**Kick-off: six-axis robot arm with vacuum gripper**

Furniture makers load saws and edge banders by hand. Two people lift each panel, and they tire before the machines do. They want a floor-standing six-axis robot that feeds machines on all sides. We plan 800 a year.

**Work**
- Payload is 50 kg at the wrist, gripper included. Reach is 2,500 mm from the first axis to the wrist centre.
- Panels run from 650 × 400 mm to 1,200 × 800 mm and weigh up to 30 kg.
- Stations stand all round the robot, so there may be no dead sector.
- The three main axes must reach 150°/s and the three wrist axes 220°/s.
- It must repeat a position within ±0.1 mm.
- It works two shifts a day, indoors, in chipboard dust.
- If power fails, every axis must hold its load.

**What it meets**
- Floor plates have four M24 anchors on a 390 mm square.
- Customers' other tools use the ISO 9409-1-100-6-M8 pattern: six M8 on a 100 mm circle, a 63 H7 bore and an 8 H7 pin hole.
- A separate control cabinet supplies six servo channels at 400 V, and 24 V. The hall supplies air at 6 bar.
- A fork truck sets the robot in place. With its gripper it may weigh 650 kg at most.
- After a motor change, the customer's own fitter must be able to re-zero the arm on site.

**Money and means**
- The works cost should stay under €24,000, gripper included.
- We are machine builders. Tooling for any one part may cost €15,000 at most, and our longest milling table takes a 2 m workpiece.

Please bring a layout with the loads worked out for every axis. Say openly where a target is tight or can only be settled by test.

---

**What 50 kg does at the end of the arm**

1. **Load cases.** I allow 14 kg for the gripper, which leaves 36 kg for a panel. The panel's middle lies 400 mm from the wrist centre, and the gripper's about 245 mm. With the A6 axis level, the wrist carries 9.81 × (14 × 0.245 + 36 × 0.40) = 175 N m, and the tilting body adds about 10. With the arm stretched level, the load pulls on A2 with 50 × 9.81 × 2.68 = 1,315 N m. I estimate the links at 105, 70 and 35 kg, at 0.6, 1.35 and 2.1 m. They add 2,270 N m, so A2 must hold about 3,580 N m.

2. **Link lengths.** A2 stands 175 mm out from A1. The lower arm is 1,290 mm and the forearm 1,035 mm, with a 50 mm offset at the elbow: 175 + 1,290 + √(1,035² + 50²) = 2,501 mm. Equal links would lengthen the forearm by about 127 mm and add 62 N m of payload moment at A3, whose motor rides on the arm.

**Getting cables through joints that also drive**

3. **Hollow joints, motors beside them.** A motor on the joint's own axis needs no spur stage, but it blocks the middle and forces the cables into outside loops, where panels catch them. I use hollow cycloidal reducers with the motors 207, 138 and 108 mm off A1, A2 and A3. Steel sleeves leave 92, 72 and 52 mm for a cable set of 25 mm at most. The reducers' own main bearings carry the next link, so no joint needs another output bearing.

4. **One motor for two axes.** A counterbalance would relieve A2, but it adds pivots and a spring. A 28 N m motor at 170 to 1 holds the arm without one: 28 × 170 × 0.85 = 4,050 N m. A1 could live with less. The cost aim decides for the same motor and pinion on both, and for three equal wrist motors.

| Axis | Ratio | Needed, N m | Rated / peak, N m | Speed |
|---|---|---|---|---|
| A1 | 147 | 4,350 to reach 150°/s in 0.5 s with 830 kg m² (estimate) | 2,400 / 6,000 | 175°/s |
| A2 | 170 | 3,580 held | 4,000 / 8,000 | 165°/s |
| A3 | 160 | about 1,000 held | 1,300 / 2,900 | 170°/s |
| A4 | 102 | 185 held | 210 / 520 | 250°/s |
| A5 | 116 | 185 held | 205 / 500 | 250°/s |
| A6 | 68 | 120 to reach 220°/s in 0.2 s with 6.2 kg m² | 120 / 245 | 360°/s |

**A wrist without motors in it**

5. **Wrist motors at the elbow.** Motors for A5 and A6 at the wrist would be simpler to couple. But their 6.6 kg would then hang at 2.325 m from A2 instead of 1.46 m. That costs A2 6.6 × 9.81 × 0.865 = 56 N m, an eighth of its margin, and A3 as much. All three therefore sit on one plate at the elbow. A tube drives A5, and a 12 mm shaft inside it drives A6. Mitre gears and two AT5 belts take both drives into the wrist.

6. **One cheek.** A fork would hold the tilting body on both sides, but it needs a second arm and bearing. The A5 reducer's bearings already carry the body, so it hangs on one cheek, and the belts run dry under one cover.

**Stiff near the floor, light near the tool**

7. **Iron up to the elbow, aluminium from there on.** The lower arm is a ductile iron box with 10 mm walls. At its narrowest it is 170 × 106 mm and carries about 1,380 N m. Taken as a square-cornered box, that is 1,380,000 / 226,000 = 6 MPa. Stiffness decides, and iron has 170 GPa against aluminium's 70. From the elbow on, weight decides: each kilogram at the wrist centre costs A2 23 N m. Those castings are A356.

8. **Joint screws.** Twelve M16 on a 200 mm circle hold the arm to A2. At peak each must pass 8,000 / 0.1 / 12 = 6.7 kN by friction. Grade 12.9 gives about 19 kN.

**Turning past a full circle and still having a stop**

9. **A stop that tips over.** A fixed block and lug take their own width out of the circle. Here a lug under the column throws a 25 mm steel dog onto one of two buffers, so A1 travels ±185°. At peak torque the lug pushes with 6,000 / 0.23 = 26 kN. The dog's heel then lands on a cast horn.

**Finding zero again**

10. **A notch on every axis.** Each joint has a gauge cartridge on one side and a 90° notch on the other. A fitter finds the notch's floor with a probe. Resolvers in the motors feed one converter board on the column.

**Holding panels of many sizes**

11. **Two rails, ten cups.** A fixed plate of cups would suit one panel size. Clamp blocks slide along two 880 mm T-slot rails instead, and one rail's closed chamber carries the vacuum. A 70 mm cup with 64 mm inside its lip holds about 190 N at 0.6 bar. Ten cups hold 1,900 N, against 294 N for a 30 kg panel. On a vertical panel at rest, with friction of 0.5, the factor is still 3. With the arm stretched and A1 at 150°/s, the panel pulls outward with 30 × 2.62² × 2.9 = 600 N, while its weight and a 0.5 s ramp drag it sideways with 30 × √(9.81² + 15.2²) = 540 N. That leaves only (1,900 − 600) × 0.5 / 540 = 1.2, so vertical panels need a gentler ramp and speed, or more cups.

**Making 800 a year**

- **Large housings:** sand castings with cores, then milled. Dies for pieces this size would break the tooling limit, and weldments need more labour. Castings get 1 to 2° of draft on most walls and 3 mm of stock on machined faces. The aluminium housings are heat treated to T6.
- **Lower arm:** 1,584 mm long, so both hubs are cut in one set-up on the 2 m table.
- **Gears of A1 to A3:** 42CrMo4, hobbed, ground and nitrided.
- **Shafts:** C45, hardened where seals run. The long A6 shaft is cut from hardened bar.
- **Flat plates, box and brackets:** laser-cut, and bent where needed.
- **Rails and converter box:** sawn from extrusions.
- **Fork slots:** sawn from rectangular steel tube and drilled.
- **Bought:** motors with brakes, reducers, wrist gears, belts, bearings, seals, plungers, cups, ejector and rotary feed-through.

**Putting it together**

1. Fit buffers, stop dog and notch post to the base.
2. Fit the A1 and A2 drives to the column, then bolt it on.
3. Add the lower arm, then the elbow with its A3 drive.
4. Build forearm and wrist as one unit with its three motors, and bolt it to the elbow.
5. Draw the cable set in from the base while column, arm and elbow are still open, then close the clips.
6. Fit converter, plates, covers and fork slots, then gripper and hose.

For service, the elbow cover opens onto the A3 motor and the plugs of all four motors there. The wrist motors come out with their gears on, but ten M8 screws must first free the wrist unit from the elbow. Every oil room has its own plugs.

**Check against the brief**

- **Payload 50 kg:** the drives hold it on estimated link masses, which weighing must confirm. The tightest are A5, 185 of 205 N m, and A2, 3,580 of 4,000 N m. The reducers' main bearings are still to be confirmed with their supplier: A4's must hold a tilting moment of 50 × 9.81 × 1.06 = 520 N m, plus about 160 from forearm and wrist.
- **Reach 2,500 mm:** met, 2,501 mm.
- **No dead sector:** 370° of travel with the present A1 stop; the new one must still be shown to leave 360°.
- **Speeds:** met, at least 165°/s on the main axes and 250°/s at the wrist.
- **Repeatability ±0.1 mm:** to be tested. The A1 spur mesh alone allows 0.24 / 171 / 31 × 2,500 = 0.11 mm of lost motion at full reach. The A1 reducer's own lost motion adds to this: 1 arc minute, a usual figure for its kind, is 0.7 mm. So each position must always be approached from the same side, and the test must show that this is enough.
- **Mass 650 kg:** to be weighed; the estimate is 587 kg.
- **Fork truck:** provided for; the lift is to be tested. The foot lies flat on the floor, so forks can't get under it. A steel tube of 160 × 80 × 8 mm on each side of the column takes them instead, with 128 × 64 mm free beside its screw heads. Each tube carries about 2.9 kN, 88 mm out from its pads. That is 253 N m, and it pulls on each of the two M16 with 253 / 0.028 / 2 = 4.5 kN. With A2 at −110° and A3 at 155°, the weight lies within 50 mm of A1 by estimate.
- **Panels:** sizes met. The smallest covers six cups, and the largest all ten. Swinging vertical ones at full speed stays open.
- **Power failure:** to be tested. Every motor has a spring-applied brake, but its holding torque isn't specified yet: A2's needs at least 3,580 / 170 = 21 N m.
- **Dust and two shifts:** to be tested. The life of reducers, bearings and belts at this duty is still to be calculated.
- **Anchors:** met, with four 25 mm holes on a 390 mm square. **Tool pattern:** holes and bore met. The flange is 118 mm across, so tools must centre in the bore and not on the rim. Screw heads in the bore limit their spigots to 7 mm. Whether the customers' tools allow both is yet to be asked.
- **Re-zeroing on site:** provided for; accuracy to be tested.
- **2 m table:** met, the longest casting is 1,584 mm.
- **Tooling limit and €24,000:** not costed; quotes must settle both. Shared motors, sand castings and bought wrist gears serve them.

**Trade-offs I accept, and stops I don't**

- The A1 and A2 buffers can't absorb a full-speed hit with the arm stretched, about 3.9 kJ on A1 by estimate. The controller must brake first, and a hard hit means new stops. Because the controller can fail, both stops must be redesigned before release to catch the stretched arm from full speed, and proved in a crash test. At A1's peak torque that takes 3,900 / 6,000 = 0.65 rad, or 37° each way, so its new stop must push back harder and tip further, or the full circle is lost. Until then this need is missed, and for A2, A3 and A5 the energy and the stopping angle are still to be worked out. The model still has the present stops on both A1 and A2, not the redesigned ones.
- The cable set twists up to 477° a metre at A3, and its thickest screened cable bears 500°. A twisting test must show that it lasts; otherwise the clips there have to move apart.
- The A6 shaft runs at 4,500 rpm. Its first bending speed is about 5,150 rpm, so it needs a run-up test. If it whirls, A6 must be slowed; the 220°/s asked for takes only 2,750 rpm.
- Turning A4 or A5 also turns the drives behind it, and the controller must correct for that.

design.py (build123d, millimetres) builds the pieces and their assembly, and ends with product, the parts list, where each made piece names the folder of its shop programs. Its other words: bodies: what moves as one, the first standing still; joins: how the copies of a body hold; joints: a tree, each at 0 in the pose drawn; stops: copies that meet at the end of a range; couples: gears, screws, belts and cables; followers: pushed along until they touch; springs: their two ends; order: each copy with the way it comes from, and how far; show: about six seconds of the product at work; stands: false if it is held, hung or bolted down; mounted: what a wall, door or bench holds; pushed: stays until it is moved on; yearly: how many are made in a year; spec: the ratings, loads, sizes and flows of such a product; drives: what moves each axis; tools: tool points with their payload; harnesses: wires and cables with their ends, holds and runs, cut to length. Part 1 of 5:

FILE: design.py
"""Six-axis industrial robot, 50 kg at 2,500 mm, with a vacuum gripper for panels."""

import math
from functools import cache
from itertools import accumulate
from typing import NamedTuple

from build123d import *


UP, DOWN, NEAR, FAR, REAR, FRONT = (0, 0, 1), (0, 0, -1), (0, -1, 0), (0, 1, 0), (1, 0, 0), (-1, 0, 0)
ON, UNDER = (Align.CENTER, Align.CENTER, Align.MIN), (Align.CENTER, Align.CENTER, Align.MAX)
FLIP = Rot(180, 0, 0)
STOCK = 3  # machining stock on castings
SKIN = 5  # a hole in a raw face is begun so far above it
DRAFT = 2
LEAD = 0.5  # lead-in chamfer of seats, spigots and shaft ends
SNUG, FLOAT_FIT = 0.01, 0.015  # interference of bearing rings; play of one that floats
PLAY = 0.04  # pilots, off the spigot's diameter
PITCH = {3: 0.5, 4: 0.7, 5: 0.8, 6: 1, 8: 1.25, 10: 1.5, 11: 1, 12: 1.75, 16: 2, 18: 1.5, 20: 1.5, 9.73: 0.907, 13.16: 1.337}
G18, G14 = 9.73, 13.16  # ISO 228 G1/8 and G1/4
CLEAR = {3: 3.4, 4: 4.5, 5: 5.5, 6: 6.6, 8: 9, 10: 11, 12: 13.5, 16: 17.5}  # ISO 273 medium
HEAD = {3: (5.5, 2.5), 4: (7, 3), 5: (8.5, 4), 6: (10, 5), 8: (13, 6), 10: (16, 8), 12: (18, 10), 16: (24, 14)}  # ISO 4762: head, key
LOW_HEAD = (4, 4)  # DIN 7984 M6: height, key
TAPER_PLUG = {G18: (8, 5), G14: (10, 7)}  # DIN 906: length, key
WASHER = (16, 1.6)  # of an M8 screw and washer assembly
SPOT = {4: 8, 5: 10, 6: 11, 8: 15, 10: 18, 12: 20, 16: 26}  # DIN 974 counterbores


def spot(point, out, x_dir=None):
    """A place on a face, with z pointing out of the metal."""
    return Plane(origin=point, x_dir=x_dir or (UP if abs(out[0]) > 0.99 else REAR), z_dir=out).location


def lift(z, turn=0):
    return Pos(0, 0, z) * Rot(0, 0, turn)


def way(at, sign=1):
    """The direction of a place's z axis."""
    return tuple(round(sign * k, 6) + 0.0 for k in at.z_axis.direction)


def point(at, *local):
    return tuple(round(k, 3) for k in (at * Pos(*local) if local else at).position)


def polar(r, angle, centre=(0, 0)):
    return centre[0] + r * math.cos(math.radians(angle)), centre[1] + r * math.sin(math.radians(angle))


def ring(place, circle, count, first=None):
    """Places on a bolt circle; they straddle the x axis unless the first one's angle is given."""
    return [place * Pos(*polar(circle / 2, (180 / count if first is None else first) + 360 * k / count)) for k in range(count)]


def radial(place, angle, r):
    """A place on a circle about the z axis, with z pointing outward and x along that axis."""
    return place * Rot(0, 0, angle) * spot((r, 0, 0), REAR)


def grid(place, points):
    return [place * Pos(*p) for p in points]


def corners(w, h, centre=(0, 0)):
    return [(centre[0] + i * w / 2, centre[1] + j * h / 2) for i, j in ((-1, -1), (1, -1), (1, 1), (-1, 1))]


class Seat(NamedTuple):
    """A machined round face, or a bore of that depth under it; fit: H7 with a lead-in."""
    name: str
    at: Location
    d: float
    depth: float = 0
    cored: float = 0
    above: float = 0
    fit: bool = False


class Pad(NamedTuple):
    """A machined flat that reaches r beyond a convex outline; a rim only follows the outline."""
    name: str
    at: Location
    outline: list
    r: float
    above: float = STOCK + 1
    rim: bool = False


class Holes(NamedTuple):
    """Holes of d, or threads of d over the length thread; head: a counterbore that stands above the face; pointed: they end in the drill's cone."""
    name: str
    at: list
    d: float
    depth: float
    thread: float = 0
    head: float = 0
    above: float = 0
    reamed: bool = False
    pointed: bool = False


def tapped(name, at, d, thread, depth=None, **more):
    return Holes(name, at, d, depth or thread + 3 * PITCH[d], thread, **more)


def tap_drill(d):
    return round((d - PITCH[d]) * 20) / 20


class Turned(NamedTuple):
    """A round piece along z from 0: steps (diameter, length) outside and inside; tracks: the steps that a lip seal runs on; grooves: where each circlip's begins."""
    outside: list
    inside: list = []
    tracks: tuple = ()
    grooves: tuple = ()

    @property
    def length(self):
        return sum(length for _, length in self.outside)


class Bent(NamedTuple):
    """A sheet bent along the corners (x, z) of its middle line, wide along y; holes: (leg, from that leg's first corner, y, d); r: of the blank's corners."""
    line: list
    wide: float
    holes: list
    windows: list = []
    r: float = 0


class Bolts(NamedTuple):
    circle: float
    count: int
    d: int


class Reducer(NamedTuple):
    """A cycloidal unit: its flange seats on z = 0, its body lies depth below, and the carrier's face stands at out."""
    ratio: int
    rated: int
    kg: float
    flange: float
    thick: float
    body: float
    depth: float
    nose: float
    out: float
    carrier: float
    pilot: float
    bore: float
    case_bolts: Bolts
    carrier_bolts: Bolts
    shaft: tuple  # the input: outside, bore, from, to
    gear_bolts: Bolts = None
    drain: tuple = None  # an oil way through the carrier: radius, angle
    dowel: tuple = None  # the hole that clocks the carrier: radius, angle


class Block(NamedTuple):
    """A cast sector about the z axis of at, with draft."""
    at: Location
    radii: tuple
    angles: tuple
    high: float

    def flank(self, side, r, z):
        """A place on its first (-1) or last (1) flank."""
        return self.at * Rot(0, 0, self.angles[side > 0]) * Pos(r, 0) * Rot(side * DRAFT, 0, 0) * spot((0, 0, z), (0, side, 0))


class Motor(NamedTuple):
    """A servomotor with brake and resolver: its flange seats on z = 0 and its shaft points to +z."""
    rating: str
    kg: float
    square: float
    thick: float
    length: float
    cap: tuple
    pilot: float
    bolts: Bolts
    shaft: float
    reach: float
    key: tuple  # width, from, to


# ---- Axes ----
SHOULDER_OUT, SHOULDER_UP, LOWER_ARM, ELBOW_OFFSET, FOREARM, FLANGE_OUT = 175, 575, 1290, 50, 1035, 185
POSE = {"A1": 65, "A2": -50, "A3": 115, "A4": 0, "A5": 25, "A6": 38}
RANGE = {"A1": (-185, 185), "A2": (-175, 60), "A3": (-120, 170), "A4": (-180, 180), "A5": (-125, 125), "A6": (-350, 350)}  # the controller's; A1, A2, A3 and A5 meet buffers within 3 degrees beyond
A2_XZ = (-SHOULDER_OUT, SHOULDER_UP)
BASE = Rot(0, 0, -POSE["A1"])  # x to the connector box
LINK = spot((-SHOULDER_OUT, 0, SHOULDER_UP), FAR, FRONT) * Rot(0, 0, -POSE["A2"])  # x from A2 to A3, z along both
ARM = Pos((LINK * Pos(LOWER_ARM, 0, 0)).position) * Rot(0, -POSE["A2"] - POSE["A3"], 0) * Pos(0, 0, ELBOW_OFFSET)  # -x along A4
HAND = ARM * Pos(-FOREARM, 0, 0) * Rot(0, -POSE["A5"], 0)  # -x along A6
TOOL = Pos((HAND * Pos(-FLANGE_OUT, 0, 0)).position) * Rot(0, 0, POSE["A6"])  # y along the rails

PILOT = 4  # height of a carrier's pilot
REDUCER = {
    "A1": Reducer(31, 2600, 68, 414, 22, 352, 60, 54, 64, 320, 130, 100, Bolts(384, 20, 12), Bolts(264, 12, 16), (150, 108, -66, -25), Bolts(129, 6, 8), (100, 210), (100, 90)),
    "A2": Reducer(60, 4400, 47, 340, 22, 280, 58, 52, 60, 250, 100, 80, Bolts(312, 16, 12), Bolts(200, 12, 16), (124, 86, -64, -25), Bolts(105, 6, 8)),
    "A3": Reducer(41, 1300, 19.5, 250, 16, 200, 35, 38, 45, 176, 80, 60, Bolts(228, 12, 10), Bolts(140, 8, 12), (96, 66, -40, -12), Bolts(81, 6, 6)),
    "A4": Reducer(51, 260, 7.4, 180, 12, 140, 40, 18, 22, 120, 60, 42, Bolts(166, 16, 6), Bolts(88, 8, 8), (45, 37 - 3 * SNUG, -55, -12)),
    "A5": Reducer(79, 210, 4.6, 145, 12, 115, 26, 23, 26, 100, 60, 46, Bolts(131, 12, 6), Bolts(82, 8, 8), (45, 28 - SNUG, -24, 59)),
    "A6": Reducer(75, 122, 2.9, 120, 10, 92, 30, 20, 24, 80, 25, 0, Bolts(107, 8, 5), Bolts(46, 6, 8), (24, 12, -38, -12)),
}
# The motors hold their stall torque without end and reach top speed only in a move: A1 4,300, A2 4,680, A3 4,540, A4 4,250, A5 4,830 and A6 4,090 rpm.
# Wound for 1.25 N m/A, the main and elbow motors then induce 355 V at most.
MAIN_MOTOR = Motor("28 N m at stall, 60 N m peak, 5 kW at 3000 rpm, 5000 rpm at most", 22, 155, 14, 250, (147, 22), 130, Bolts(165, 4, 10), 32, 72, (10, 14, 66))
ELBOW_MOTOR = Motor("9.6 N m at stall, 25 N m peak, 2.7 kW at 3500 rpm, 5000 rpm at most", 9.5, 130, 11, 148, (88, 22), 110, Bolts(145, 4, 8), 22, 36, (6, 10, 34))
WRIST_MOTOR = Motor("2.6 N m at stall, 7.5 N m peak, 1 kW at 4500 rpm, 6000 rpm at most", 3.3, 80, 8, 134, (76, 16), 70, Bolts(90, 4, 5), 14, 55, (5, 11, 54))
MOTOR_PILOT, MOTOR_COLLAR = 3.5, 6  # heights of a motor's pilot and of its shaft's shoulder
MOTOR_SEAM = -142
SOCKET_OUT, SOCKET_APART, SOCKET_MOUTH = 98, 40, -196  # the main motors' angled M23 sockets
KEYWAY = {4: 1.8, 5: 2.3, 6: 2.8, 10: 3.3}  # DIN 6885: depth in the hub by the key's width
SPUR = {"A1": (3, 24, 114), "A2": (3, 24, 68), "A3": (2, 22, 86)}  # module, pinion, centre gear
CENTRES = {axis: m * (a + b) / 2 for axis, (m, a, b) in SPUR.items()}
BACKLASH = {1: 0.05, 1.5: 0.05, 2: 0.08, 3: 0.12}  # a gear, by its module; at module 3, 0.09 of centre error and run-out leave a mesh 0.17
GEAR_RECESS = 3
GEAR_WEB = {"A1": 10, "A2": 10, "A3": 7}
GEAR_BLANK = {axis: Turned([(SPUR[axis][0] * (SPUR[axis][2] + 2), wide)],
                           [(REDUCER[axis].shaft[0], GEAR_RECESS), (REDUCER[axis].shaft[1], GEAR_WEB[axis]), (dish, wide - GEAR_RECESS - GEAR_WEB[axis])])
              for axis, wide, dish in (("A1", 26, 300), ("A2", 26, 166), ("A3", 17, 146))}
GEAR_CUTS = {axis: [Holes("screw holes", ring(lift(GEAR_RECESS + web), *REDUCER[axis].gear_bolts[:2]), CLEAR[REDUCER[axis].gear_bolts.d], web)] for axis, web in GEAR_WEB.items()}
MAIN_PINION = Turned([(52, 53), (78, 30)], [(MAIN_MOTOR.shaft, 68), (44, 15)])
PINION_WASHER = Turned([(42, 4)], [(CLEAR[10], 4)])
SET_SCREW, HUB_SCREW = (4, 6), 5  # ISO 4026, and its distance from the end of a gear's hub
ELBOW_PINION = Turned([(36, 12), (48, 19)], [(ELBOW_MOTOR.shaft, 31)])
ELBOW_PINION_CUTS = [tapped("set screw thread", [spot((-ELBOW_PINION.outside[0][0] / 2, 0, HUB_SCREW), FRONT)], SET_SCREW[0], 9)]
SLEEVE_COLLAR, SLEEVE_LAND, SLEEVE_TIGHT, SLEEVE_FREE = 4, 30, 0.08, 0.04  # only the land is pressed, so that the seal's track goes in unscratched
SLEEVE = {axis: Turned([(REDUCER[axis].bore + 6, SLEEVE_COLLAR), (REDUCER[axis].bore + SLEEVE_TIGHT, SLEEVE_LAND), (REDUCER[axis].bore - SLEEVE_FREE, length - SLEEVE_LAND)],
                       [(REDUCER[axis].bore - 8, SLEEVE_COLLAR + length)], tracks=(2,))
          for axis, length in (("A1", 184), ("A2", 174), ("A3", 122))}
LIP_SEAL = {"A1": (100, 120, 12, 98), "A2": (80, 100, 10, 94), "A3": (60, 80, 8, 58)}  # DIN 3760, and its depth under the reducer's seat
WRIST_SEAL = {"Tube seal": (32, 42, 7), "Drive shaft seal": (12, 19, 5), "Cross shaft seal": (16, 24, 7), "Axis shaft seal": (16, 28, 7)}
RAMP, RAMP_ANGLE = {16: 0.9, 32: 0.9, 60: 2, 80: 2.25, 100: 2.75}, 20  # the cone that leads a lip onto a track of that diameter, a side
GLAND = {2: (5.4, 1.5), 3: (8, 2.3)}  # an O-ring lies in a rebate at the mouth of a bore, and the flange squeezes it; by its cord: wider than the bore, deep

# Where each reducer and motor seats, in the frame of the link that holds it
SKIRT_Z, SHOULDER_Y, ELBOW_Y, A4_X, SWIVEL_Y, A6_X = 240, 60, 120, -336, -62, -136
SEAT = {"A1": spot((0, 0, SKIRT_Z), DOWN), "A2": spot((-SHOULDER_OUT, SHOULDER_Y, SHOULDER_UP), FAR), "A3": spot((0, ELBOW_Y, -ELBOW_OFFSET), FAR),
        "A4": spot((A4_X, 0, 0), FRONT), "A5": spot((0, SWIVEL_Y, 0), NEAR), "A6": spot((A6_X, 0, 0), FRONT)}
HOLDER = {"A1": Location(), "A2": Location(), "A3": ARM, "A4": ARM, "A5": HAND, "A6": HAND}
MOTOR_ANGLE = {"A1": 0, "A2": -28, "A3": -13}
MOTOR_DEPTH, MOTOR_TURN = {"A1": 152, "A2": 150, "A3": 74}, {"A1": 90, "A2": 0, "A3": 0}
MOTOR_SEAT = {axis: SEAT[axis] * Pos(*polar(CENTRES[axis], MOTOR_ANGLE[axis]), -MOTOR_DEPTH[axis]) for axis in SPUR}


def cord(bore):
    return 3 if bore >= 200 else 2


def sealed_bore(name, at, d, depth, cored):
    """The bore for a spigot, with the rebate of its O-ring."""
    wider, deep = GLAND[cord(d)]
    return [Seat(f"O-ring rebate of the {name}", at, d + wider, deep, cored), Seat(name, at * lift(-deep), d, depth - deep, cored, fit=True)]


def case_cuts(axis, face, thread, cored):
    """What a housing needs for a reducer's case."""
    r, at = REDUCER[axis], SEAT[axis]
    return [Seat(f"{axis} face", at, face, cored=cored, above=STOCK + 1), *sealed_bore(f"{axis} reducer bore", at, r.body, r.depth + 1, cored),
            tapped(f"{axis} case threads", ring(at, *r.case_bolts[:2]), r.case_bolts.d, thread)]


def carrier_cuts(axis, at, face, wall, cored):
    """What a link needs for a reducer's carrier."""
    r = REDUCER[axis]
    return [Seat(f"{axis} carrier face", at, face, cored=cored, above=STOCK + 1), Seat(f"{axis} pilot bore", at, r.pilot, wall + STOCK + 1, cored, fit=True),
            Holes(f"{axis} carrier holes", ring(at, *r.carrier_bolts[:2]), CLEAR[r.carrier_bolts.d], wall + STOCK + 1)]


def screw_seats(axis, at):
    bolts = REDUCER[axis].carrier_bolts
    return [Seat(f"{axis} screw seats", seat, SPOT[bolts.d], above=STOCK + 1) for seat in ring(at, *bolts[:2])]


def motor_cuts(axis, motor, cored, thread, above=STOCK + 1):
    at = MOTOR_SEAT[axis] * FLIP
    return [Pad(f"{axis} motor face", at, corners(motor.square - 20, motor.square - 20), 12, above), *sealed_bore(f"{axis} motor pilot", at, motor.pilot, MOTOR_PILOT + 1, cored),
            tapped(f"{axis} motor threads", ring(at, *motor.bolts[:2]), motor.bolts.d, thread)]


def seal_cuts(axis):
    shaft, outer, wide, depth = LIP_SEAL[axis]
    at = SEAT[axis] * lift(-depth)
    return [Seat(f"{axis} seal bore", at, outer, wide, shaft - 4, fit=True), Seat(f"{axis} sleeve way", at * lift(-wide), shaft + 4, 14, shaft - 4)]


def oil_ports(plugs, d, depth, tapped_through=False):
    """Pipe threads for flush taper plugs, drilled through the cast skin."""
    return tapped("taper plug ports", [at * lift(SKIN) for at in plugs], d, SKIN + (depth if tapped_through else TAPER_PLUG[d][0] + 3), SKIN + depth)


def set_screw_at(bore, z):
    """The head of a hub's set screw, opposite the keyway."""
    return spot((-bore / 2 - SET_SCREW[1], 0, z), FRONT)


def bearing_seat(size):
    return BEARING[size][1] - SNUG, BEARING[size][2]


def clip_boss(name, at, bundle):
    """The seat of a P-clip whose bundle runs along x through at."""
    return tapped(name, [at * Pos(0, bundle / 2 + CLIP_TAB, -bundle / 2 - CLIP_BAND)], 6, 12, head=26, above=STOCK + 1)


# ---- Cable clips ----
TRUNK, BRANCH = 25, 24  # the cable set through A1, and through A2 and A3
CLIP_BAND, CLIP_TAB, CLIP_WIDE, CLIP_BOSS = 2.5, 12, 15, 22
PLUG_THREAD, EARTH_COLLAR, EARTH_STUD = 18, 4, {"Earth stud": 7, "Long earth stud": 13}

# ---- End stops and mastering ----
BUFFER, BUFFER_STUD = {"Large buffer": (40, 25, 10), "Small buffer": (30, 20, 8)}, 14  # diameter, height, stud; each is struck squarely, with cast metal behind it
# On every axis a gauge cartridge's plunger passes over a notch at this angle; the mastering probe screws onto the cartridge and finds the notch's floor.
MASTER = {"A1": -15, "A2": -90, "A3": 90, "A4": 0, "A5": 0, "A6": 30}
GAUGE_THREAD, GAUGE_TIP, GAUGE_GAP, CARTRIDGE = 8, 3, 1, {"Long cartridge": 28, "Short cartridge": 12}
GAUGE = {axis: "Short cartridge" if axis in ("A1", "A6") else "Long cartridge" for axis in MASTER}
TIGHT, NOTCH = 0.04, 1.5  # interference of pressed pins; depth of the 90 degree notch
NOTCH_PIN, NOTCH_POST = Turned([(8 + TIGHT, 14)]), Turned([(12 + TIGHT, 20), (16, 78.5)])


def buffer_threads(name, at):
    return tapped("buffer threads", at, BUFFER[name][2], BUFFER_STUD + 3)


def gauge_top(axis, tip):
    """Where a cartridge's thread begins."""
    return tip * lift(GAUGE_TIP + CARTRIDGE[GAUGE[axis]])


def gauge_thread(axis, tip):
    long = CARTRIDGE[GAUGE[axis]] + GAUGE_TIP
    return tapped(f"{axis} gauge thread", [gauge_top(axis, tip)], GAUGE_THREAD, long, long + 2)


def notch_hole(axis, top):
    return Holes(f"{axis} notch pin hole", [top], round(NOTCH_PIN.outside[0][0]), NOTCH_PIN.length + 1, reamed=True, pointed=True)


BASE_TOP = SKIRT_Z - REDUCER["A1"].out
BASE_DECK, FOOT, FOOT_HIGH, FOOT_CORNER, ANCHORS = 26, 480, 28, 50, 390
BASE_SIDE = [(228, 20), (214, 62), (182, 112), (168, 150), (163, BASE_TOP + STOCK)]
BASE_INSIDE = [(208, -STOCK), (200, 56), (169, 106), (152, BASE_TOP - BASE_DECK - STOCK)]
NECK_X, NECK_WIDE, NECK_HIGH, PORT, PORT_Z = 243, 190, 152, (130, 84), 88
BASE_FACE, NECK_FACE = lift(BASE_TOP), spot((NECK_X, 0, PORT_Z), REAR, FAR)
NECK_SCREWS, NECK_STUDS = corners(156, 62, (0, 8)), [(y, 52) for y in (-56, -26, 40)]  # a driver reaches them through the windows of the box
BASE_CLIP = spot((172, 0, 62), DOWN)
# The A1 stop lies behind the base: the skirt's lug throws a dog over onto one of two buffers, so that the axis turns more than once round
# When the buffer has given 35%, the dog's heel lands on the cast horn; its head then lies flat on the lug, and overlaps it by 19.
PEDESTAL, DOG_TILT, DOG_GIVE, DOG_THICK, DOG_HALF, DOG_BUFFER = Rot(0, 0, 140), 20, 7, 25, 25, 72
DOG_PIVOT, HORN_FACE = PEDESTAL * spot((221, 0, 76), REAR, FAR), DOG_HALF + BUFFER["Large buffer"][1]
DOG_HEEL = [(HORN_FACE / math.cos(math.radians(DOG_GIVE)) - along * math.tan(math.radians(DOG_GIVE)), along) for along in (104, 126)]
DOG_SIDE = [(11, -23), (DOG_HALF, -9), (DOG_HALF, 96), *DOG_HEEL, (13, 146), (11, 156), (21.5, 176.5)]
STOP_PIN = Turned([(25 + TIGHT, 46 + DOG_THICK), (32, 6)])
A1_BUFFERS = [DOG_PIVOT * Rot(0, 0, -side * DOG_TILT) * spot((side * HORN_FACE, DOG_BUFFER, DOG_THICK / 2), (-side, 0, 0)) for side in (-1, 1)]
HORN_X, HORN_Y = (124, 256), 132
POST_SEAT = BASE_FACE * Rot(0, 0, 113) * Pos(252, 0)
A1_NOTCH = POST_SEAT * lift(NOTCH_POST.outside[1][1])
DRAIN, DRAIN_RING = BASE_FACE * Pos(*polar(*REDUCER["A1"].drain)), 10
A1_DOWEL, DOWEL, DOWEL_OUT = BASE_FACE * Pos(*polar(*REDUCER["A1"].dowel)), (10, 24), 10  # it enters before the pilot, so the carrier seats only with its oil way on the drain
DRAIN_PLUG = radial(BASE_FACE * lift(-15), REDUCER["A1"].drain[1], 164)
BASE_CUTS = [Pad("foot", FLIP, corners(FOOT - 52, FOOT - 104, (0, -10)), 70, above=7, rim=True),
             *screw_seats("A1", BASE_FACE * FLIP * lift(BASE_DECK)),
             clip_boss("clip thread", BASE_CLIP, TRUNK),
             *carrier_cuts("A1", BASE_FACE, 340, BASE_DECK, 124),
             Holes("anchor holes", grid(FLIP, corners(ANCHORS, ANCHORS)), 25, FOOT_HIGH + 1),
             Holes("anchor seats", grid(lift(FOOT_HIGH - 2), corners(ANCHORS, ANCHORS)), 0, 0, head=45, above=4),
             Holes("carrier dowel", [A1_DOWEL], DOWEL[0], DOWEL[1] - DOWEL_OUT, reamed=True),
             Holes("post hole", [POST_SEAT], 12, 22, head=20, above=STOCK + 1, reamed=True),
             Holes("drain", [DRAIN * lift(-GLAND[2][1])], 8, 14, head=DRAIN_RING + 5, above=GLAND[2][1]),
             Holes("pin holes", grid(FLIP, [(-140, -218), (140, 218)]), 10, FOOT_HIGH + 1, reamed=True),
             Pad("box face", NECK_FACE, corners(NECK_WIDE - 30, NECK_HIGH - 20, (0, -10)), 26, above=8)]
BASE_HOLES = [tapped("box threads", grid(NECK_FACE, NECK_SCREWS), 6, 15), tapped("earth threads", grid(NECK_FACE, NECK_STUDS), 5, 12), oil_ports([DRAIN_PLUG], G14, 66)._replace(pointed=True),
              tapped("buffer threads", [at * FLIP * lift(68) for at in A1_BUFFERS], 10, 71, 73), Holes("stop pin hole", [DOG_PIVOT], round(STOP_PIN.outside[0][0]), 48, reamed=True)]
SHEET, BEND_R, GASKET = 3, 3, 1  # gaskets are drawn as squeezed
CLINCH, CLINCH_SHANK = {5: (6.4, 8.7, 2), 6: (8.75, 11, 4)}, 2.8  # self-clinching nuts: hole, head, height of the head
BOX_DEEP, BOX_WIDE, BOX_LOW, BOX_TOP = 108, 240, 34, 247
BOX_MID, BOX_FRONT = (BOX_LOW + BOX_TOP) / 2, NECK_X + BOX_DEEP

# ---- Column ----
SKIRT = [(0, SKIRT_Z - STOCK), (215, SKIRT_Z - STOCK), (215, 258), (203, 348), (0, 364)]
SKIRT_ROUND, COLUMN_FOOT, ROOF_TOP = 22, 332, 354
SHOULDER_ROWS = [(SHOULDER_Y + STOCK, 170, 4), (0, 172, 0), (-100, 168, 55), (-145, 102, 30)]  # y, radius about A2, fillet
SHOULDER_ROOM = [(SHOULDER_Y - 9, 159), (-76, 157), (-102, 141), (-134, 96)]
SHOULDER_FLANKS = (228, 31)  # where the front and rear slopes leave the round
PLATE_Y, PLATE_OUTLINE, PLATE_CORNER = -170, [(-106, 368), (76, 368), (32, 540), (-106, 540)], 10
PLATE_FACE = spot((0, PLATE_Y, 0), NEAR)
TOWER_OUTLINE = [(-112, 338), (104, 338), (36, 540), (-112, 540)]
WINDOW_OUTLINE = [(-88, 392), (46, 392), (16, 516), (-88, 516)]
A1_BOSS, A1_BOSS_LOW, A1_TABLE, A1_TABLE_LOW, PINION_ROOM = 110, 280, 158, 376, 88
A2_BOSS, A2_POCKET_ROUNDS = 174, [48, 24, 24, 24]  # the first corner of the pinion's pocket keeps clear of the lip seal's seat
FORK_PAD_Y, FORK_PAD, FORK_THREAD = -216, corners(46, 60, (75, 306)), (75, 306, 28)  # a fork slot bolts to both pads of a side
FORK_SLOT, FORK_SCREWS = (160, 80, 8, 240), [(-FORK_THREAD[0], 0), (FORK_THREAD[0], 0)]  # rectangular tube: wide, high, wall, long; it passes 8 over the stud on the connector box
FORK_SLOT_AT = [spot((0, -out[1] * FORK_PAD_Y, FORK_THREAD[1]), out) for out in (NEAR, FAR)]
SKIRT_LUG, LUG_HIGH, LUG_HANG = Rot(0, 0, 180) * PEDESTAL * Pos(220, 0, SKIRT_Z - STOCK), 30, 15
LUG_ROOT, LUG_BACK, LUG_TIP = (-20, 23), (-8, 20.9), (20, 16)  # outward, half width
SKIRT_RIB, SKIRT_RIB_Y = [(138, 258), (180, 258), (172, 330), (126, 330)], (-96, -152)
OIL_PLUGS = [spot((-SHOULDER_OUT, y, SHOULDER_UP + z), NEAR) for y, z in ((-128, 116), (-142, 62), (-134, -128))]
A1_OIL_PLUG, A1_FILLER = spot((152, -150, 316), NEAR), Pos(60, 150, 350.5)  # the first gives the level
EARTH_STUDS, EARTH_PAD = [spot((x, -146, 520), NEAR) for x in (-162, -142)], corners(52, 32, (-148, 518))
INNER_STUD = spot((-40, 15, 434), NEAR)  # it earths the column plate
A2_BLOCKS = [Block(SEAT["A2"] * lift(-SHOULDER_Y), (177, 220), angles, 116) for angles in ((16, 48), (72, 99))]
A2_BUFFERS = [block.flank(side, 197, 93) for block, side in zip(A2_BLOCKS, (-1, 1))]
A2_HORN, A2_GAUGE_Y, A2_NOTCH_R = A2_BLOCKS[0]._replace(radii=(178, 208), angles=(36, 47), high=143), 132, 175
A1_GAUGE, A2_GAUGE = Rot(0, 0, -MASTER["A1"]) * A1_NOTCH * lift(GAUGE_GAP), radial(A2_HORN.at * lift(A2_GAUGE_Y), sum(A2_HORN.angles) / 2, A2_NOTCH_R + GAUGE_GAP)
COLUMN_CLIP = spot((0, 0, 462), NEAR, UP)
SHOULDER_CLIP = spot((-66, -100, 496), NEAR) * Rot(0, 0, 150)
COLUMN_CUTS = [*case_cuts("A1", REDUCER["A1"].flange + 4, 22, 346), *seal_cuts("A1"), *case_cuts("A2", 350, 22, 274), *seal_cuts("A2"),
               *motor_cuts("A1", MAIN_MOTOR, PINION_ROOM, 24, above=24), *motor_cuts("A2", MAIN_MOTOR, PINION_ROOM, 19),
               Pad("plate face", PLATE_FACE, [(-112, 372), (94, 372), *TOWER_OUTLINE[2:]], 16), tapped("plate threads", grid(PLATE_FACE, PLATE_OUTLINE), 6, 13),
               tapped("oil ports", [*OIL_PLUGS, A1_OIL_PLUG], PLUG_THREAD, 14, 112, head=28, above=26),
               tapped("earth threads", EARTH_STUDS, 5, 10, head=15, above=4), tapped("inner earth thread", [INNER_STUD], 5, 10, head=26, above=STOCK + 1),
               *(Pad("fork slot pads", at, corners(200, 64), 4) for at in FORK_SLOT_AT),
               tapped("fork slot threads", [spot((side * FORK_THREAD[0], -out[1] * FORK_PAD_Y, FORK_THREAD[1]), out) for out in (NEAR, FAR) for side in (-1, 1)], 16, FORK_THREAD[2]),
               clip_boss("trunk clip thread", COLUMN_CLIP, TRUNK), clip_boss("branch clip thread", SHOULDER_CLIP, BRANCH)]
COLUMN_HOLES = [buffer_threads("Large buffer", A2_BUFFERS), gauge_thread("A1", A1_GAUGE), gauge_thread("A2", A2_GAUGE), oil_ports([A1_FILLER], G14, 17, True)]

LINK_WALL, LINK_PARTING, LINK_BACK = 10, 215, 290
LINK_ROWS = [(60, 132, 130, 280), (200, 120, 132, 279), (370, 113, 138, 278), (560, 105, 146, 277), (750, 98, 155, 276),
             (900, 90, 164, 276), (1040, 85, 170, 276), (1150, 91, 173, 278), (1255, 101, 174, 280)]  # x, half width, inner face, back
LINK_FULL = (3.6, 3.6)  # how square the section is


class Hub(NamedTuple):
    x: float
    r: float
    face: float
    wall: float
    opening: float
    cover: float
    lug: tuple  # from, to, half width, crown


HUB = {"A2": Hub(0, 175, SHOULDER_Y + REDUCER["A2"].out, 22, 248, 290, (178, 214, 42, 72)),
       "A3": Hub(LOWER_ARM, 119, ELBOW_Y + REDUCER["A3"].out, 18, 182, 218, (LOWER_ARM - 146, LOWER_ARM - 196, 42, 136))}
LINK_CLIP = {"A2": Pos(62, 0, 212), "A3": Pos(LOWER_ARM, 0) * lift(248, 153) * Pos(60, 0)}
A3_NOTCH_R, A3_NOTCH_ANGLE, NOTCH_PROUD = 162, 3, 5
A2_NOTCH = radial(lift(A2_GAUGE_Y), sum(A2_HORN.angles) / 2 - 180 + MASTER["A2"], A2_NOTCH_R)
A3_NOTCH = Pos(LOWER_ARM, 0) * Rot(0, 0, 180 + A3_NOTCH_ANGLE) * spot((A3_NOTCH_R, 0, HUB["A3"].lug[3] + 2 - NOTCH_PROUD), DOWN)
COVER_SCREWS = {axis: ring(Pos(hub.x, 0, LINK_BACK), hub.cover - 18, 6) for axis, hub in HUB.items()}
LINK_CUTS = [cut for axis, hub in HUB.items() for cut in (
    *carrier_cuts(axis, spot((hub.x, 0, hub.face), DOWN), 2 * hub.r, hub.wall, REDUCER[axis].pilot - 6),
    Seat(f"{axis} cover face", Pos(hub.x, 0, LINK_BACK), 2 * hub.r, cored=hub.opening, above=STOCK + 1),
    clip_boss(f"{axis} clip thread", LINK_CLIP[axis], BRANCH), *screw_seats(axis, Pos(hub.x, 0, hub.face + hub.wall)),
    tapped(f"{axis} cover threads", COVER_SCREWS[axis], 6, 11))]
LINK_EARTH = [Pos(*polar(70, angle), HUB["A2"].face + HUB["A2"].wall + 20) for angle in (180, 150)]
LINK_CUTS += [Seat("notch pin seat", A3_NOTCH * lift(-NOTCH_PROUD), 20, above=3), tapped("earth threads", LINK_EARTH, 5, 10, head=22, above=STOCK + 1)]
LINK_HOLES = [notch_hole("A2", A2_NOTCH), notch_hole("A3", A3_NOTCH)]

ELBOW_WALL, COVER_WALL, COVER_BOSS, ELBOW_FRONT, ELBOW_FLANGE, ELBOW_EDGE = 8, 5, 18, -240, 22, 8
SEAM_ANGLE, SEAM_LONG, SEAM_RIM = 37, 350, 16
SEAM_SHOULDER = [(-6, 0), (-34, 13)]  # the seam's outline, moved along x and inward: a land, and a slope that sinks into the wall
SEAM = spot((-76, -112, 0), NEAR) * Rot(0, SEAM_ANGLE, 0)  # x along the seam, y up, z into the cover
# The housing's sections. x: the four corners (y, z, radius) of its belly from near to far, and y of the near side's top and of its crease
ELBOW_ROWS = {-243: ((-101, -56, 24), (-62, -103, 40), (54, -105, 24), (110, -56, 14), -96, -109),
              -215: ((-100, -58, 30), (-63, -111, 40), (52, -105, 30), (110, -58, 14), -96, -108),
              -187: ((-97, -68, 40), (-58, -123, 46), (50, -108, 50), (110, -70, 13), -95, -106),
              -159: ((-92, -88, 48), (-50, -140, 54), (50, -122, 80), (110, -94, 12), -95, -104),
              -131: ((-87, -113, 44), (-38, -152, 66), (52, -140, 100), (110, -120, 11), -94, -103),
              -103: ((-85, -131, 30), (-24, -159, 90), (52, -157, 140), (110, -146, 10), -94, -105),
              -75: ((-92, -137, 14), (-14, -163, 140), (52, -170, 200), (110, -170, 8), -95, -110),
              -45: ((-102, -133, 8), (-6, -164, 200), (54, -180, 200), (110, -188, 8), -97, -116),
              -10: ((-112, -120, 8), (4, -162, 200), (60, -181, 200), (110, -195, 8), -102, -122),
              30: ((-116, -107, 8), (14, -157, 200), (64, -174, 200), (110, -189, 8), -106, -126),
              75: ((-116, -100, 8), (20, -148, 200), (66, -162, 200), (110, -174, 8), -106, -126),
              120: ((-116, -99, 8), (20, -140, 200), (66, -152, 200), (108, -161, 11), -106, -126),
              168: ((-116, -100, 8), (20, -137, 200), (62, -145, 200), (102, -150, 17), -106, -126),
              216: ((-116, -102, 8), (20, -138, 200), (58, -144, 200), (94, -147, 23), -106, -126)}
ELBOW_CREASE, ELBOW_ROOF = 21, [(60, 80), (86, 85), (88, 101), (83, 90)]  # at the first and the last section: z of the far side's top, y and z of the roof's far edge, z of its near edge


def elbow_corners(x):
    """The corners (y, z) of a section, anticlockwise, and their radii."""
    (*belly, top, crease), share = ELBOW_ROWS[x], (x - min(ELBOW_ROWS)) / (max(ELBOW_ROWS) - min(ELBOW_ROWS))
    eave, far, high, low = (a + (b - a) * share for a, b in ELBOW_ROOF)
    return [*((y, z) for y, z, _ in belly), (belly[-1][0], eave), (far, high), (top, low), (crease, ELBOW_CREASE)], [*(r for _, _, r in belly), *[ELBOW_EDGE] * 4]


NOSE, NOSE_ROUNDS = elbow_corners(ELBOW_FRONT - STOCK)  # the front face
WAIST = [(-100, -141), (88, -151), (99, -130), (99, 82), (88, 102), (-98, 88), (-112, 22)]  # y, z on the seam


def on_seam(points):
    return [((y - SEAM.position.Y) / math.sin(math.radians(SEAM_ANGLE)), z) for y, z in points]


SEAM_OUTLINE = on_seam(WAIST)
COVER_GRIP = {12: [(30, 70), (15, 8), (23, -57), (31, -126), (328, -118), (328, 66)], 32: [(110, -130), (185, -133), (260, -135), (260, 88), (185, 85), (110, 82)]}
SEAM_SCREWS = [screw for screws in COVER_GRIP.values() for screw in screws]
SEAM_OPENING = [(50, -114), (306, -120), (306, 70), (48, 64), (34, 18)]
LOW_NEAR, LOW_FAR, END_LOW, END_TOP, TOP_FAR, TOP_NEAR, CREASE = (tuple((SEAM * Pos(*p)).position) for p in SEAM_OUTLINE)
BAND_LOW, BAND_TOP, BAND_CREASE, BAND_FAR, BAND_HIGH = (tuple((SEAM * Pos(*p)).position) for p in ((21, -137, 18), (24, 85, 18), (1, 22, 18), (349, -130, 16), (349, 82, 16)))
TAIL_TOP, TAIL_CREASE, TAIL_LOW = (172, -97, 72), (190, -118, -8), (180, -108, -106)
COVER_FACETS = [(TOP_NEAR, CREASE, BAND_CREASE), (CREASE, LOW_NEAR, BAND_CREASE), (END_LOW, END_TOP, BAND_FAR), (LOW_FAR, END_LOW, BAND_FAR), (END_TOP, TOP_FAR, BAND_HIGH),
                (TOP_NEAR, TOP_FAR, TAIL_TOP), (LOW_NEAR, LOW_FAR, TAIL_LOW), (BAND_TOP, BAND_CREASE, TAIL_CREASE), (BAND_CREASE, BAND_LOW, TAIL_CREASE),
                (TAIL_CREASE, TAIL_LOW, BAND_FAR), (TAIL_CREASE, TAIL_TOP, BAND_HIGH)]
ELBOW_BOSS, ELBOW_PARTING = (135, 22), 80  # the ring that carries the A3 reducer: radius, and depth under its face
# The long hollow under the near side sweeps from the nose down into the A3 boss. Its floor, and its outline there and at its mouth: foot of the front wall, and the arc of the roof
SCOOP_FLOOR, SCOOP_DEEP, SCOOP_BLEND = spot((-215, -58, 0), NEAR) * Rot(0, 20, 0), 110, 7
SCOOP = [[(-16, -200), (-2, -94), (82, -118), (166, -186)], [(-86, -200), (-68, -32), (44, -78), (138, -174)]]
SCOOP_THREADS = [(25, -106), (96, -138)]
NOSE_FACE = spot((ELBOW_FRONT, 0, 0), FRONT, NEAR)
NOSE_SCREWS = [(-y, z) for y, z in ((-92, 58), (-98, 20), (-96, -20), (-89, -52), (-62, -84), (62, -82), (95, -52), (100, -15), (100, 20), (98, 56))]
NOSE_PINS = [(-66, -48), (66, -48)]
DIAMOND_PIN = {"Long diamond pin": (6, 30, 10), "Short diamond pin": (6, 16, 8.5), "Tool diamond pin": (8, 20, 8.5)}  # each stands beside a round dowel or a spigot: diameter, length, round shank
PIN_PRESS, PIN_PLAY = 0.02, 0.02  # their shanks are p6; their lands are f7 and a fifth of the diameter wide, and take up 0.05 of distance either way
MOTOR_WAY = [(-85, -12), (-43, -12), (-43, -97), (43, -97), (43, -12), (85, -12), (85, 74), (-85, 74)]
A3_BLOCK = Block(SEAT["A3"] * lift(-30), (130, 192), (192, 218), 78 + STOCK)
A3_BUFFERS, A3_BLOCK_TOP = [A3_BLOCK.flank(side, 168, 62) for side in (-1, 1)], A3_BLOCK.at * Pos(*polar(sum(A3_BLOCK.radii) / 2, sum(A3_BLOCK.angles) / 2), A3_BLOCK.high - STOCK)
A3_EAR = SEAT["A3"] * Rot(0, 0, MASTER["A3"] + A3_NOTCH_ANGLE) * Pos(A3_NOTCH_R, 0) * FLIP
A3_GAUGE = A3_EAR * lift(ELBOW_Y - A3_NOTCH.position.Z + GAUGE_GAP)
A3_OIL_PLUGS = [radial(SEAT["A3"] * lift(-deep), angle, r) * Rot(0, lean, 0) for deep, angle, r, lean in ((54, 87, 131, -16), (41, -90, 144, 0))]  # drain and filler
RAIL_Y, RAIL_Z, RAIL_POSTS = -34, 106, (-200, -90)
TOOL_PORTS = [Pos(x, y, RAIL_Z) for x, y in ((-12, 30), (-52, 30))]  # signals and air leave the elbow here
ELBOW_TIE, ELBOW_EARTH = spot((0, 44, 10), NEAR, DOWN), spot((-16, 46, -106), NEAR)
ELBOW_CUTS = [*case_cuts("A3", 258, 22, 194), *seal_cuts("A3"), Seat("top of the stop block", A3_BLOCK_TOP, 104, above=2 * STOCK + 1),
              *motor_cuts("A3", ELBOW_MOTOR, 54, 20), tapped("tie bracket thread", [ELBOW_TIE], 6, 11, head=26, above=STOCK + 1),
              tapped("earth thread", [ELBOW_EARTH], 5, 9, head=22, above=STOCK + 1),
              Pad("front face", NOSE_FACE, [(-y, z) for y, z in NOSE], 10), tapped("front threads", grid(NOSE_FACE, NOSE_SCREWS), 8, 16),
              Holes("front dowels", grid(NOSE_FACE, NOSE_PINS), 6, 12, reamed=True),
              tapped("bracket threads", [Pos(x, RAIL_Y, RAIL_Z) for x in RAIL_POSTS], 6, 12, head=32, above=STOCK + 3),
              tapped("tool line ports", TOOL_PORTS, 20, 30, head=36, above=STOCK + 3),
              Pad("cover seam", SEAM, [(33, -128), (SEAM_LONG - 18, -137), (SEAM_LONG - 18, 88), (34, 76), (14, 21)], 25, rim=True),
              tapped("cover threads", grid(SEAM, SEAM_SCREWS), 6, 10)]
ELBOW_HOLES = [buffer_threads("Small buffer", A3_BUFFERS), gauge_thread("A3", A3_GAUGE), oil_ports(A3_OIL_PLUGS, G14, 50), tapped("load threads", grid(SCOOP_FLOOR, SCOOP_THREADS), 6, 7, pointed=True)]
COVER_CUTS = [Pad("seam", FLIP, [(x, -y) for x, y in SEAM_OUTLINE], 10),
              *(Holes("screw pockets", grid(lift(grip), screws), 0, 0, head=12, above=97 - grip) for grip, screws in COVER_GRIP.items()),
              *(Holes("screw holes", [at * FLIP for at in grid(Location(), screws)], CLEAR[6], grip + 1) for grip, screws in COVER_GRIP.items())]

# ---- Wrist motors, their spur gears and the belts of the cheek ----
BELT_PITCH, BELT_WIDE, BELT_BACK, BELT_LAND, BELT_TOOTH = 5, 10, 0.9, 0.6, (3.4, 2.3, 1.2)  # AT5; tooth: root, tip, height
PULLEY_WIDE, PULLEY_STEP = 14, 15
BELT = {"A5": (40, 30, 120), "A6": (30, 30, 91)}  # teeth: driven pulley, driver, belt
# Each belt is a tooth longer than its pulleys need. A toothed idler inside the loop takes that up, and its eccentric gives 1.6 mm of belt either way.
SPAN, IDLER_TEETH, IDLER_X = {"A5": 210, "A6": 150}, 20, {"A5": 106, "A6": 75}


class Wrap(NamedTuple):
    """A belt's pitch line round one wheel, anticlockwise from the angle on to the angle off, and the free span that follows."""
    centre: tuple
    r: float
    on: float
    off: float
    span: float

    @property
    def arc(self):
        return self.r * math.radians((self.off - self.on) % 360)


def wraps(axis, idler_y):
    """Driver, idler and driven pulley; the driven one is at the origin, the driver on +x."""
    centres = [Vector(SPAN[axis], 0), Vector(IDLER_X[axis], idler_y), Vector()]
    radii = [teeth * BELT_PITCH / (2 * math.pi) for teeth in (BELT[axis][1], IDLER_TEETH, BELT[axis][0])]
    steps = [(centres[(k + 1) % 3] - centres[k], radii[k] - radii[(k + 1) % 3]) for k in range(3)]
    off = [math.degrees(math.atan2(to.Y, to.X) - math.acos(less / to.length)) for to, less in steps]
    return [Wrap(tuple(centres[k])[:2], radii[k], off[k - 1], off[k], math.sqrt(to.length ** 2 - less ** 2)) for k, (to, less) in enumerate(steps)]


def taut(axis):
    """The idler moves out until the belt lies tight."""
    low, high = 20, 45
    while high - low > 1e-4:
        path = wraps(axis, (low + high) / 2)
        slack = sum(wrap.arc + wrap.span for wrap in path) < BELT[axis][2] * BELT_PITCH
        low, high = ((low + high) / 2, high) if slack else (low, (low + high) / 2)
    return path


BELT_PATH = {axis: taut(axis) for axis in BELT}


def first_tooth(axis):
    """How far along the belt the tooth on the driver's +x lies."""
    return BELT_PATH[axis][0]._replace(off=0).arc


def groove_angle(axis, wheel):
    """Where a tooth of the belt lies on the idler (1) or the driven pulley (2)."""
    *before, wrap = BELT_PATH[axis][:wheel + 1]
    return wrap.on + math.degrees((first_tooth(axis) - sum(w.arc + w.span for w in before)) % BELT_PITCH / wrap.r)


MOTOR_PLATE = 10
PLATE_SEAT = spot((ELBOW_FRONT, 0, 0), FRONT)
WRIST_MODULE, WRIST_SPUR = 1, {"A4": (35, 70), "A5": (50, 55), "A6": (55, 50)}  # teeth on the motor and on the axis; each motor's gear slides past the wheels behind its own
GEAR_HUB, GEAR_FACE = 6, 8
GEAR_ANGLE = {"A6": 54, "A5": -54, "A4": 180}
GEAR_PLANE = {axis: MOTOR_PLATE + 1 + k * (GEAR_HUB + GEAR_FACE + 1) for k, axis in enumerate(GEAR_ANGLE)}
WRIST_MOTOR_AT = {axis: Pos(*polar(WRIST_MODULE * sum(WRIST_SPUR[axis]) / 2, angle)) for axis, angle in GEAR_ANGLE.items()}
MOTOR_FACES = [NOSE_FACE.inverse() * PLATE_SEAT * at * FLIP for at in WRIST_MOTOR_AT.values()]
MOTOR_HOLES = [(*point(at)[:2], WRIST_MOTOR.pilot - 4) for at in MOTOR_FACES]
PLATE_SCREWS, PLATE_GRIP = [(0, 76), (-48, -76), (48, -76)], 4.5
MOTOR_PLATE_CUTS = [*(cut for at in MOTOR_FACES for cut in sealed_bore("motor pilot", at, WRIST_MOTOR.pilot, MOTOR_PILOT + 1, WRIST_MOTOR.pilot - 4)),
                    tapped("motor threads", [p for at in MOTOR_FACES for p in ring(at, *WRIST_MOTOR.bolts[:2])], 5, MOTOR_PLATE + 2, MOTOR_PLATE + 2),
                    Holes("screw holes", [at * FLIP for at in grid(lift(MOTOR_PLATE - PLATE_GRIP), PLATE_SCREWS)], CLEAR[5], PLATE_GRIP + 1, head=SPOT[5], above=MOTOR_PLATE - PLATE_GRIP),
                    Holes("dowel holes", [at * FLIP for at in grid(Location(), NOSE_PINS)], 6, MOTOR_PLATE + 1, reamed=True)]

# ---- A4 housing and forearm ----
A4_BACK, A4_FLANGE, A4_NECK, A4_NECK_X = ELBOW_FRONT - MOTOR_PLATE, 12, 186, -312
A4_BACK_FACE = NOSE_FACE * lift(MOTOR_PLATE) * Rot(0, 180, 0)
A4_PAD = corners(64, 20, (-4, -92))  # a flat pad under the neck
GEAR_ROOM = [(-43, 31), (0, -44), (43, 31)]
A4_OIL_PLUGS = [radial(SEAT["A4"] * lift(-52), angle, r) * Rot(0, lean, 0) for angle, r, lean in ((-135, 96, 26), (20, 93, 0))]  # square to the skin
A4_HORN, A4_NOTCH_Z, A4_NOTCH_R = 48, 9, 85
A4_GAUGE, A4_NOTCH = radial(SEAT["A4"] * lift(REDUCER["A4"].out + A4_NOTCH_Z), A4_HORN, A4_NOTCH_R + GAUGE_GAP), radial(lift(A4_NOTCH_Z), A4_HORN, A4_NOTCH_R)
A4_HOLES = [oil_ports(A4_OIL_PLUGS, G18, 36), gauge_thread("A4", A4_GAUGE)]
A4_CUTS = [Pad("back face", A4_BACK_FACE, NOSE, 10), Holes("dowel holes", grid(A4_BACK_FACE, NOSE_PINS), 6, 11, reamed=True), *case_cuts("A4", A4_NECK + 6, 15, 134),
           tapped("motor plate threads", grid(A4_BACK_FACE, PLATE_SCREWS), 5, 14),
           Holes("flange holes", grid(NOSE_FACE * lift(MOTOR_PLATE + A4_FLANGE - 1), NOSE_SCREWS), CLEAR[8], A4_FLANGE, head=SPOT[8], above=80)]
FOREARM_ROOT, WRIST_X, FOREARM_DECK = A4_X - REDUCER["A4"].out, -762, 16
FOREARM_LONG = FOREARM_ROOT - WRIST_X
FOREARM_AT = spot((FOREARM_ROOT, 0, 0), FRONT)  # the forearm is drawn along z
FOREARM_SIDE = [(82, -STOCK), (80, 120), (77, 250), (79, 320), (86, FOREARM_LONG + STOCK)]
FOREARM_INSIDE = [(27, -STOCK), (27, FOREARM_DECK + STOCK), (74, FOREARM_DECK + STOCK), (69, 255), (54, 310), (54, FOREARM_LONG + STOCK)]
WRIST_BOLTS, WRIST_GRIP, POCKET_FLOOR, POCKET = 150, 18, 67, (46, 82)
PLATE_RIM, PLATE_SPIGOT, PLATE_BOLTS = (136, 8), (108, 6), Bolts(123, 4, 4)  # the bearing plate is screwed to the wrist housing, and its rim centres the forearm
WRIST_SCREWS = [polar(WRIST_BOLTS / 2, 45 + 90 * k + step) for k in range(4) for step in (-11, 0, 11)]
POCKETS = [lift(FOREARM_LONG - WRIST_GRIP, 45 + 90 * k) * spot((POCKET_FLOOR, 0, 0), REAR, FAR) for k in range(4)]
BEARING = {"6801": (12, 21, 5), "6001": (12, 28, 8), "6001 2RS": (12, 28, 8), "6004": (20, 42, 12), "6806": (30, 42, 7)}
NEEDLE_CUP, BALL = (30, 37, 20), {"6001 2RS": 4.8, "6004": 6.4}  # HK3020; the balls of these bearings
DECK_SEAT = Seat("A4 screw seat", lift(FOREARM_DECK), 108, cored=54, above=STOCK + 1)
FOREARM_CUTS = [*carrier_cuts("A4", FLIP, 170, FOREARM_DECK, 54), DECK_SEAT, notch_hole("A4", A4_NOTCH),
                Seat("wrist face", lift(FOREARM_LONG), 178, cored=108, above=STOCK + 1), Seat("bearing plate bore", lift(FOREARM_LONG), PLATE_RIM[0], PLATE_RIM[1] + 0.5, 108, fit=True),
                Holes("wrist screw holes", grid(lift(FOREARM_LONG), WRIST_SCREWS), CLEAR[6], WRIST_GRIP + 6),
                *(Pad("screw seat", at, corners(POCKET[0] - 7, 4, (0, -8.5)), 6.5, 20) for at in POCKETS)]

CHEEK_IN, CHEEK_FLOOR, CHEEK_OUT, CHEEK_CROWN, CHEEK_RIM = SWIVEL_Y - 2, -98, -120, -143, 13
CHEEK_ENDS = [(-FOREARM, 82), (-846, 70)]  # x, radius

NECK_ROWS = [(WRIST_X + STOCK, 86, 86, 86, 2, 0), (-780, 89, 87, 87, 2.1, 0), (-801, 98, 87, 87, 2.4, 0), (-822, 108, 85, 86, 2.8, 0), (-843, 113, 80, 83, 3.2, 0),
             (-864, 114, 70, 77, 3.6, 6), (-885, 114, 56, 71, 3.8, 24), (-906, 113, 38, 68, 3.8, 48), (-927, 111, 6, 64, 3.8, 68), (-948, 108, -44, 56, 3.8, 82)]  # x, near, far, half height, fullness, widest line
BEVEL_MODULE, BEVEL_FACE = 1.5, 8
BEVEL = {"large": (36, 21, 42), "small": (26, 14, 32)}  # teeth; front face, and the seat behind its shim, from the apex
SHIM = 1  # a pack of 0.7 to 1.3 in steps of 0.02 behind each mitre gear sets its mounting distance and the backlash
APEX = {axis: -FOREARM + SPAN[axis] for axis in ("A5", "A6")}
SHAFT, TUBE = 12, 30
CHEEK_BELT = {"A5": -107, "A6": -107 - PULLEY_STEP}
CHEEK_FACE, FLOOR_FACE = spot((0, CHEEK_OUT, 0), NEAR), spot((0, CHEEK_FLOOR, 0), NEAR)
CHEEK_SCREWS = [(x, side * z) for side in (1, -1) for x, z in ((-792, 33), (-836, 63), (-886, 66), (-937, 69), (-988, 72), (-1053, 73), (-1101, 36))]
CARRIER_SCREWS, CARRIER_PINS, CARRIER_FLANGE, PAPER = [(x, side * z) for side in (1, -1) for x, z in ((-822, 38), (-864, 40), (-905, 38))], [(-844, 41), (-884, -41)], 7, 0.5
CARRIER_OUTLINE = [(-797, -13), (-797, 13), (-820, 38), (-836, 42), (-909, 42), (-909, -42), (-836, -42), (-820, -38)]
CARRIER_WAY, APEX_MID = {"A5": 58, "A6": 48}, sum(APEX.values()) / 2  # the milled opening that the carrier and its mitre gears pass
NOSE_BEARING_X, NOSE_BORE = -909, BEARING["6801"][2] + 1  # the bore leaves the bearing end room
ROLLER_BORE, ROLLER_WIDE, ECCENTRIC, TENSIONER_GRIP = 22, 12, 4, 6
TENSIONER_FOOT = {axis: CHEEK_FLOOR - y for axis, y in CHEEK_BELT.items()}
TENSIONER_AT = {axis: FLOOR_FACE * Pos(ECCENTRIC - FOREARM, 0) * Pos(*path[1].centre) * Rot(0, 0, 180) for axis, path in BELT_PATH.items()}  # in the middle of its throw
WRIST_FACE = spot((WRIST_X, 0, 0), REAR)
A5_FACE = spot((-FOREARM, SWIVEL_Y - REDUCER["A5"].out, 0), FAR)
WRIST_OIL_PLUGS = [radial(WRIST_FACE * lift(-48), angle, 86) for angle in (-65, -115)]
A5_GAUGE, A6_NOTCH_Z, A6_NOTCH_R = spot((88, -32, 0), FAR), 8, 60
A5_NOTCH, A6_NOTCH = Pos(-FOREARM, 0, 0) * A5_GAUGE * lift(-GAUGE_GAP), radial(lift(A6_NOTCH_Z), MASTER["A6"] - 90, A6_NOTCH_R)
A6_GAUGE = radial(SEAT["A6"] * lift(REDUCER["A6"].out + A6_NOTCH_Z), 90, A6_NOTCH_R + GAUGE_GAP)
BUMPER, A5_BUMPERS = (16, 15), [spot((-926, -24, side * 53), (-0.73, 0.34, side * 0.59)) * lift(2) for side in (-1, 1)]  # the snout of the tilting body lands on these
WRIST_HOLES = [oil_ports(WRIST_OIL_PLUGS, G18, 22), notch_hole("A5", A5_NOTCH), Holes("bumper holes", A5_BUMPERS, BUMPER[0], BUMPER[1] + 0.2, pointed=True)]
WRIST_CUTS = [Seat("forearm face", WRIST_FACE, 182, cored=102, above=STOCK + 1), *sealed_bore("bearing plate bore", WRIST_FACE, PLATE_SPIGOT[0], PLATE_SPIGOT[1] + 1, 102),
              tapped("forearm threads", grid(WRIST_FACE, WRIST_SCREWS), 6, 14), tapped("bearing plate threads", ring(WRIST_FACE, *PLATE_BOLTS[:2], 0), 4, 10),
              Seat("nose bearing bore", spot((NOSE_BEARING_X, 0, 0), REAR), BEARING["6801"][1] + FLOAT_FIT, NOSE_BORE, above=2, fit=True),  # H7: this bearing comes on the drive shaft, and floats
              Seat("nose relief", spot((NOSE_BEARING_X - NOSE_BORE, 0, 0), REAR), 17, 0.5),
              Pad("cover face", CHEEK_FACE, corners(300, 124, (-946, 0)), 26), Seat("screw seat", FLOOR_FACE * Pos(-FOREARM, 0), 104, cored=54, above=STOCK + 1),
              Pad("carrier seat", FLOOR_FACE * lift(-PAPER), CARRIER_OUTLINE, 9, 26), Seat("way of the large mitre gear", FLOOR_FACE * Pos(APEX["A5"], 0), CARRIER_WAY["A5"], 36, CARRIER_WAY["A5"] - 2 * STOCK),
              Pad("way of the carrier", FLOOR_FACE * lift(-20), corners(APEX["A5"] - APEX["A6"] + 2, 2, (APEX_MID, 0)), CARRIER_WAY["A6"] / 2 - 1, 20),
              tapped("carrier threads", grid(FLOOR_FACE, CARRIER_SCREWS), 6, 12.5, 15),
              Holes("carrier dowels", grid(FLOOR_FACE, CARRIER_PINS), 6, 10, reamed=True), tapped("cover threads", grid(CHEEK_FACE, CHEEK_SCREWS), 5, 11),
              tapped("tensioner threads", list(TENSIONER_AT.values()), 6, 12, head=15, above=STOCK + 1),
              Seat("reducer shroud", A5_FACE, 150, cored=54, above=REDUCER["A5"].out + 2), *carrier_cuts("A5", A5_FACE, 150, 10, 54)[1:]]
CHEEK_GRIP, CHEEK_PLUGS = 7, [spot((-1005, CHEEK_CROWN + 3, side * 60), NEAR) for side in (-1, 1)]
CHEEK_COVER_CUTS = [Pad("joint face", CHEEK_FACE * FLIP, corners(300, 124, (-946, 0)), 26),
                    Holes("screw pockets", grid(CHEEK_FACE * lift(CHEEK_GRIP), CHEEK_SCREWS), CLEAR[5], CHEEK_GRIP + 1, head=SPOT[5], above=18),
                    tapped("test ports", CHEEK_PLUGS, G18, 12, head=18, above=4),
                    *(Seat("room for a circlip", spot((x, CHEEK_CROWN + 3.5, 0), FAR), 26, above=4) for x in (-FOREARM, APEX["A6"]))]
SWIVEL_R, SWIVEL_BACK, SNOUT_R, CAP_BORE, CAP_BOLTS = 76, 56, 60, 66, Bolts(84, 6, 5)
CAP_FACE = spot((0, SWIVEL_BACK, 0), FAR)
SWIVEL_OIL_PLUGS = [radial(spot((0, 10, 0), NEAR), angle, SWIVEL_R - 0.5) for angle in (30, 90)]
SWIVEL_HOLES = [oil_ports(SWIVEL_OIL_PLUGS, G18, 16, True), gauge_thread("A5", A5_GAUGE), gauge_thread("A6", A6_GAUGE)]
SWIVEL_CUTS = [*case_cuts("A5", 158, 16, 109), Seat("cap face", CAP_FACE, 130, cored=60, above=STOCK + 1), *sealed_bore("cap bore", CAP_FACE, CAP_BORE, 16, 60),
               tapped("cap threads", ring(CAP_FACE, *CAP_BOLTS[:2]), 5, 10), *case_cuts("A6", 126, 12, 86),
               Seat("A6 bearing bore", spot((-50, 0, 0), FRONT), BEARING["6004"][1] + FLOAT_FIT, 21, 36, fit=True)]  # H7: the reducer locates the shaft, and this bearing floats
CARRIER_TOP, CARRIER_END, CARRIER_SEAL = FLOOR_FACE * lift(CARRIER_FLANGE), spot((0, -BEVEL["large"][2], 0), FAR), 17
CARRIER_SUNK = 2  # the A5 belt passes over the heads of the carrier's screws
CARRIER_HEADS = grid(CARRIER_TOP * lift(-CARRIER_SUNK), CARRIER_SCREWS)
# The bearing behind the mitre gear locates a cross shaft. The one at the pulley slides in its bore, and a wave washer draws it out with 40 N, the way that the gear pushes.
WAVE_WASHER = (27.6, 23, 0.3, 1.4)  # outside, bore, strip, fitted height
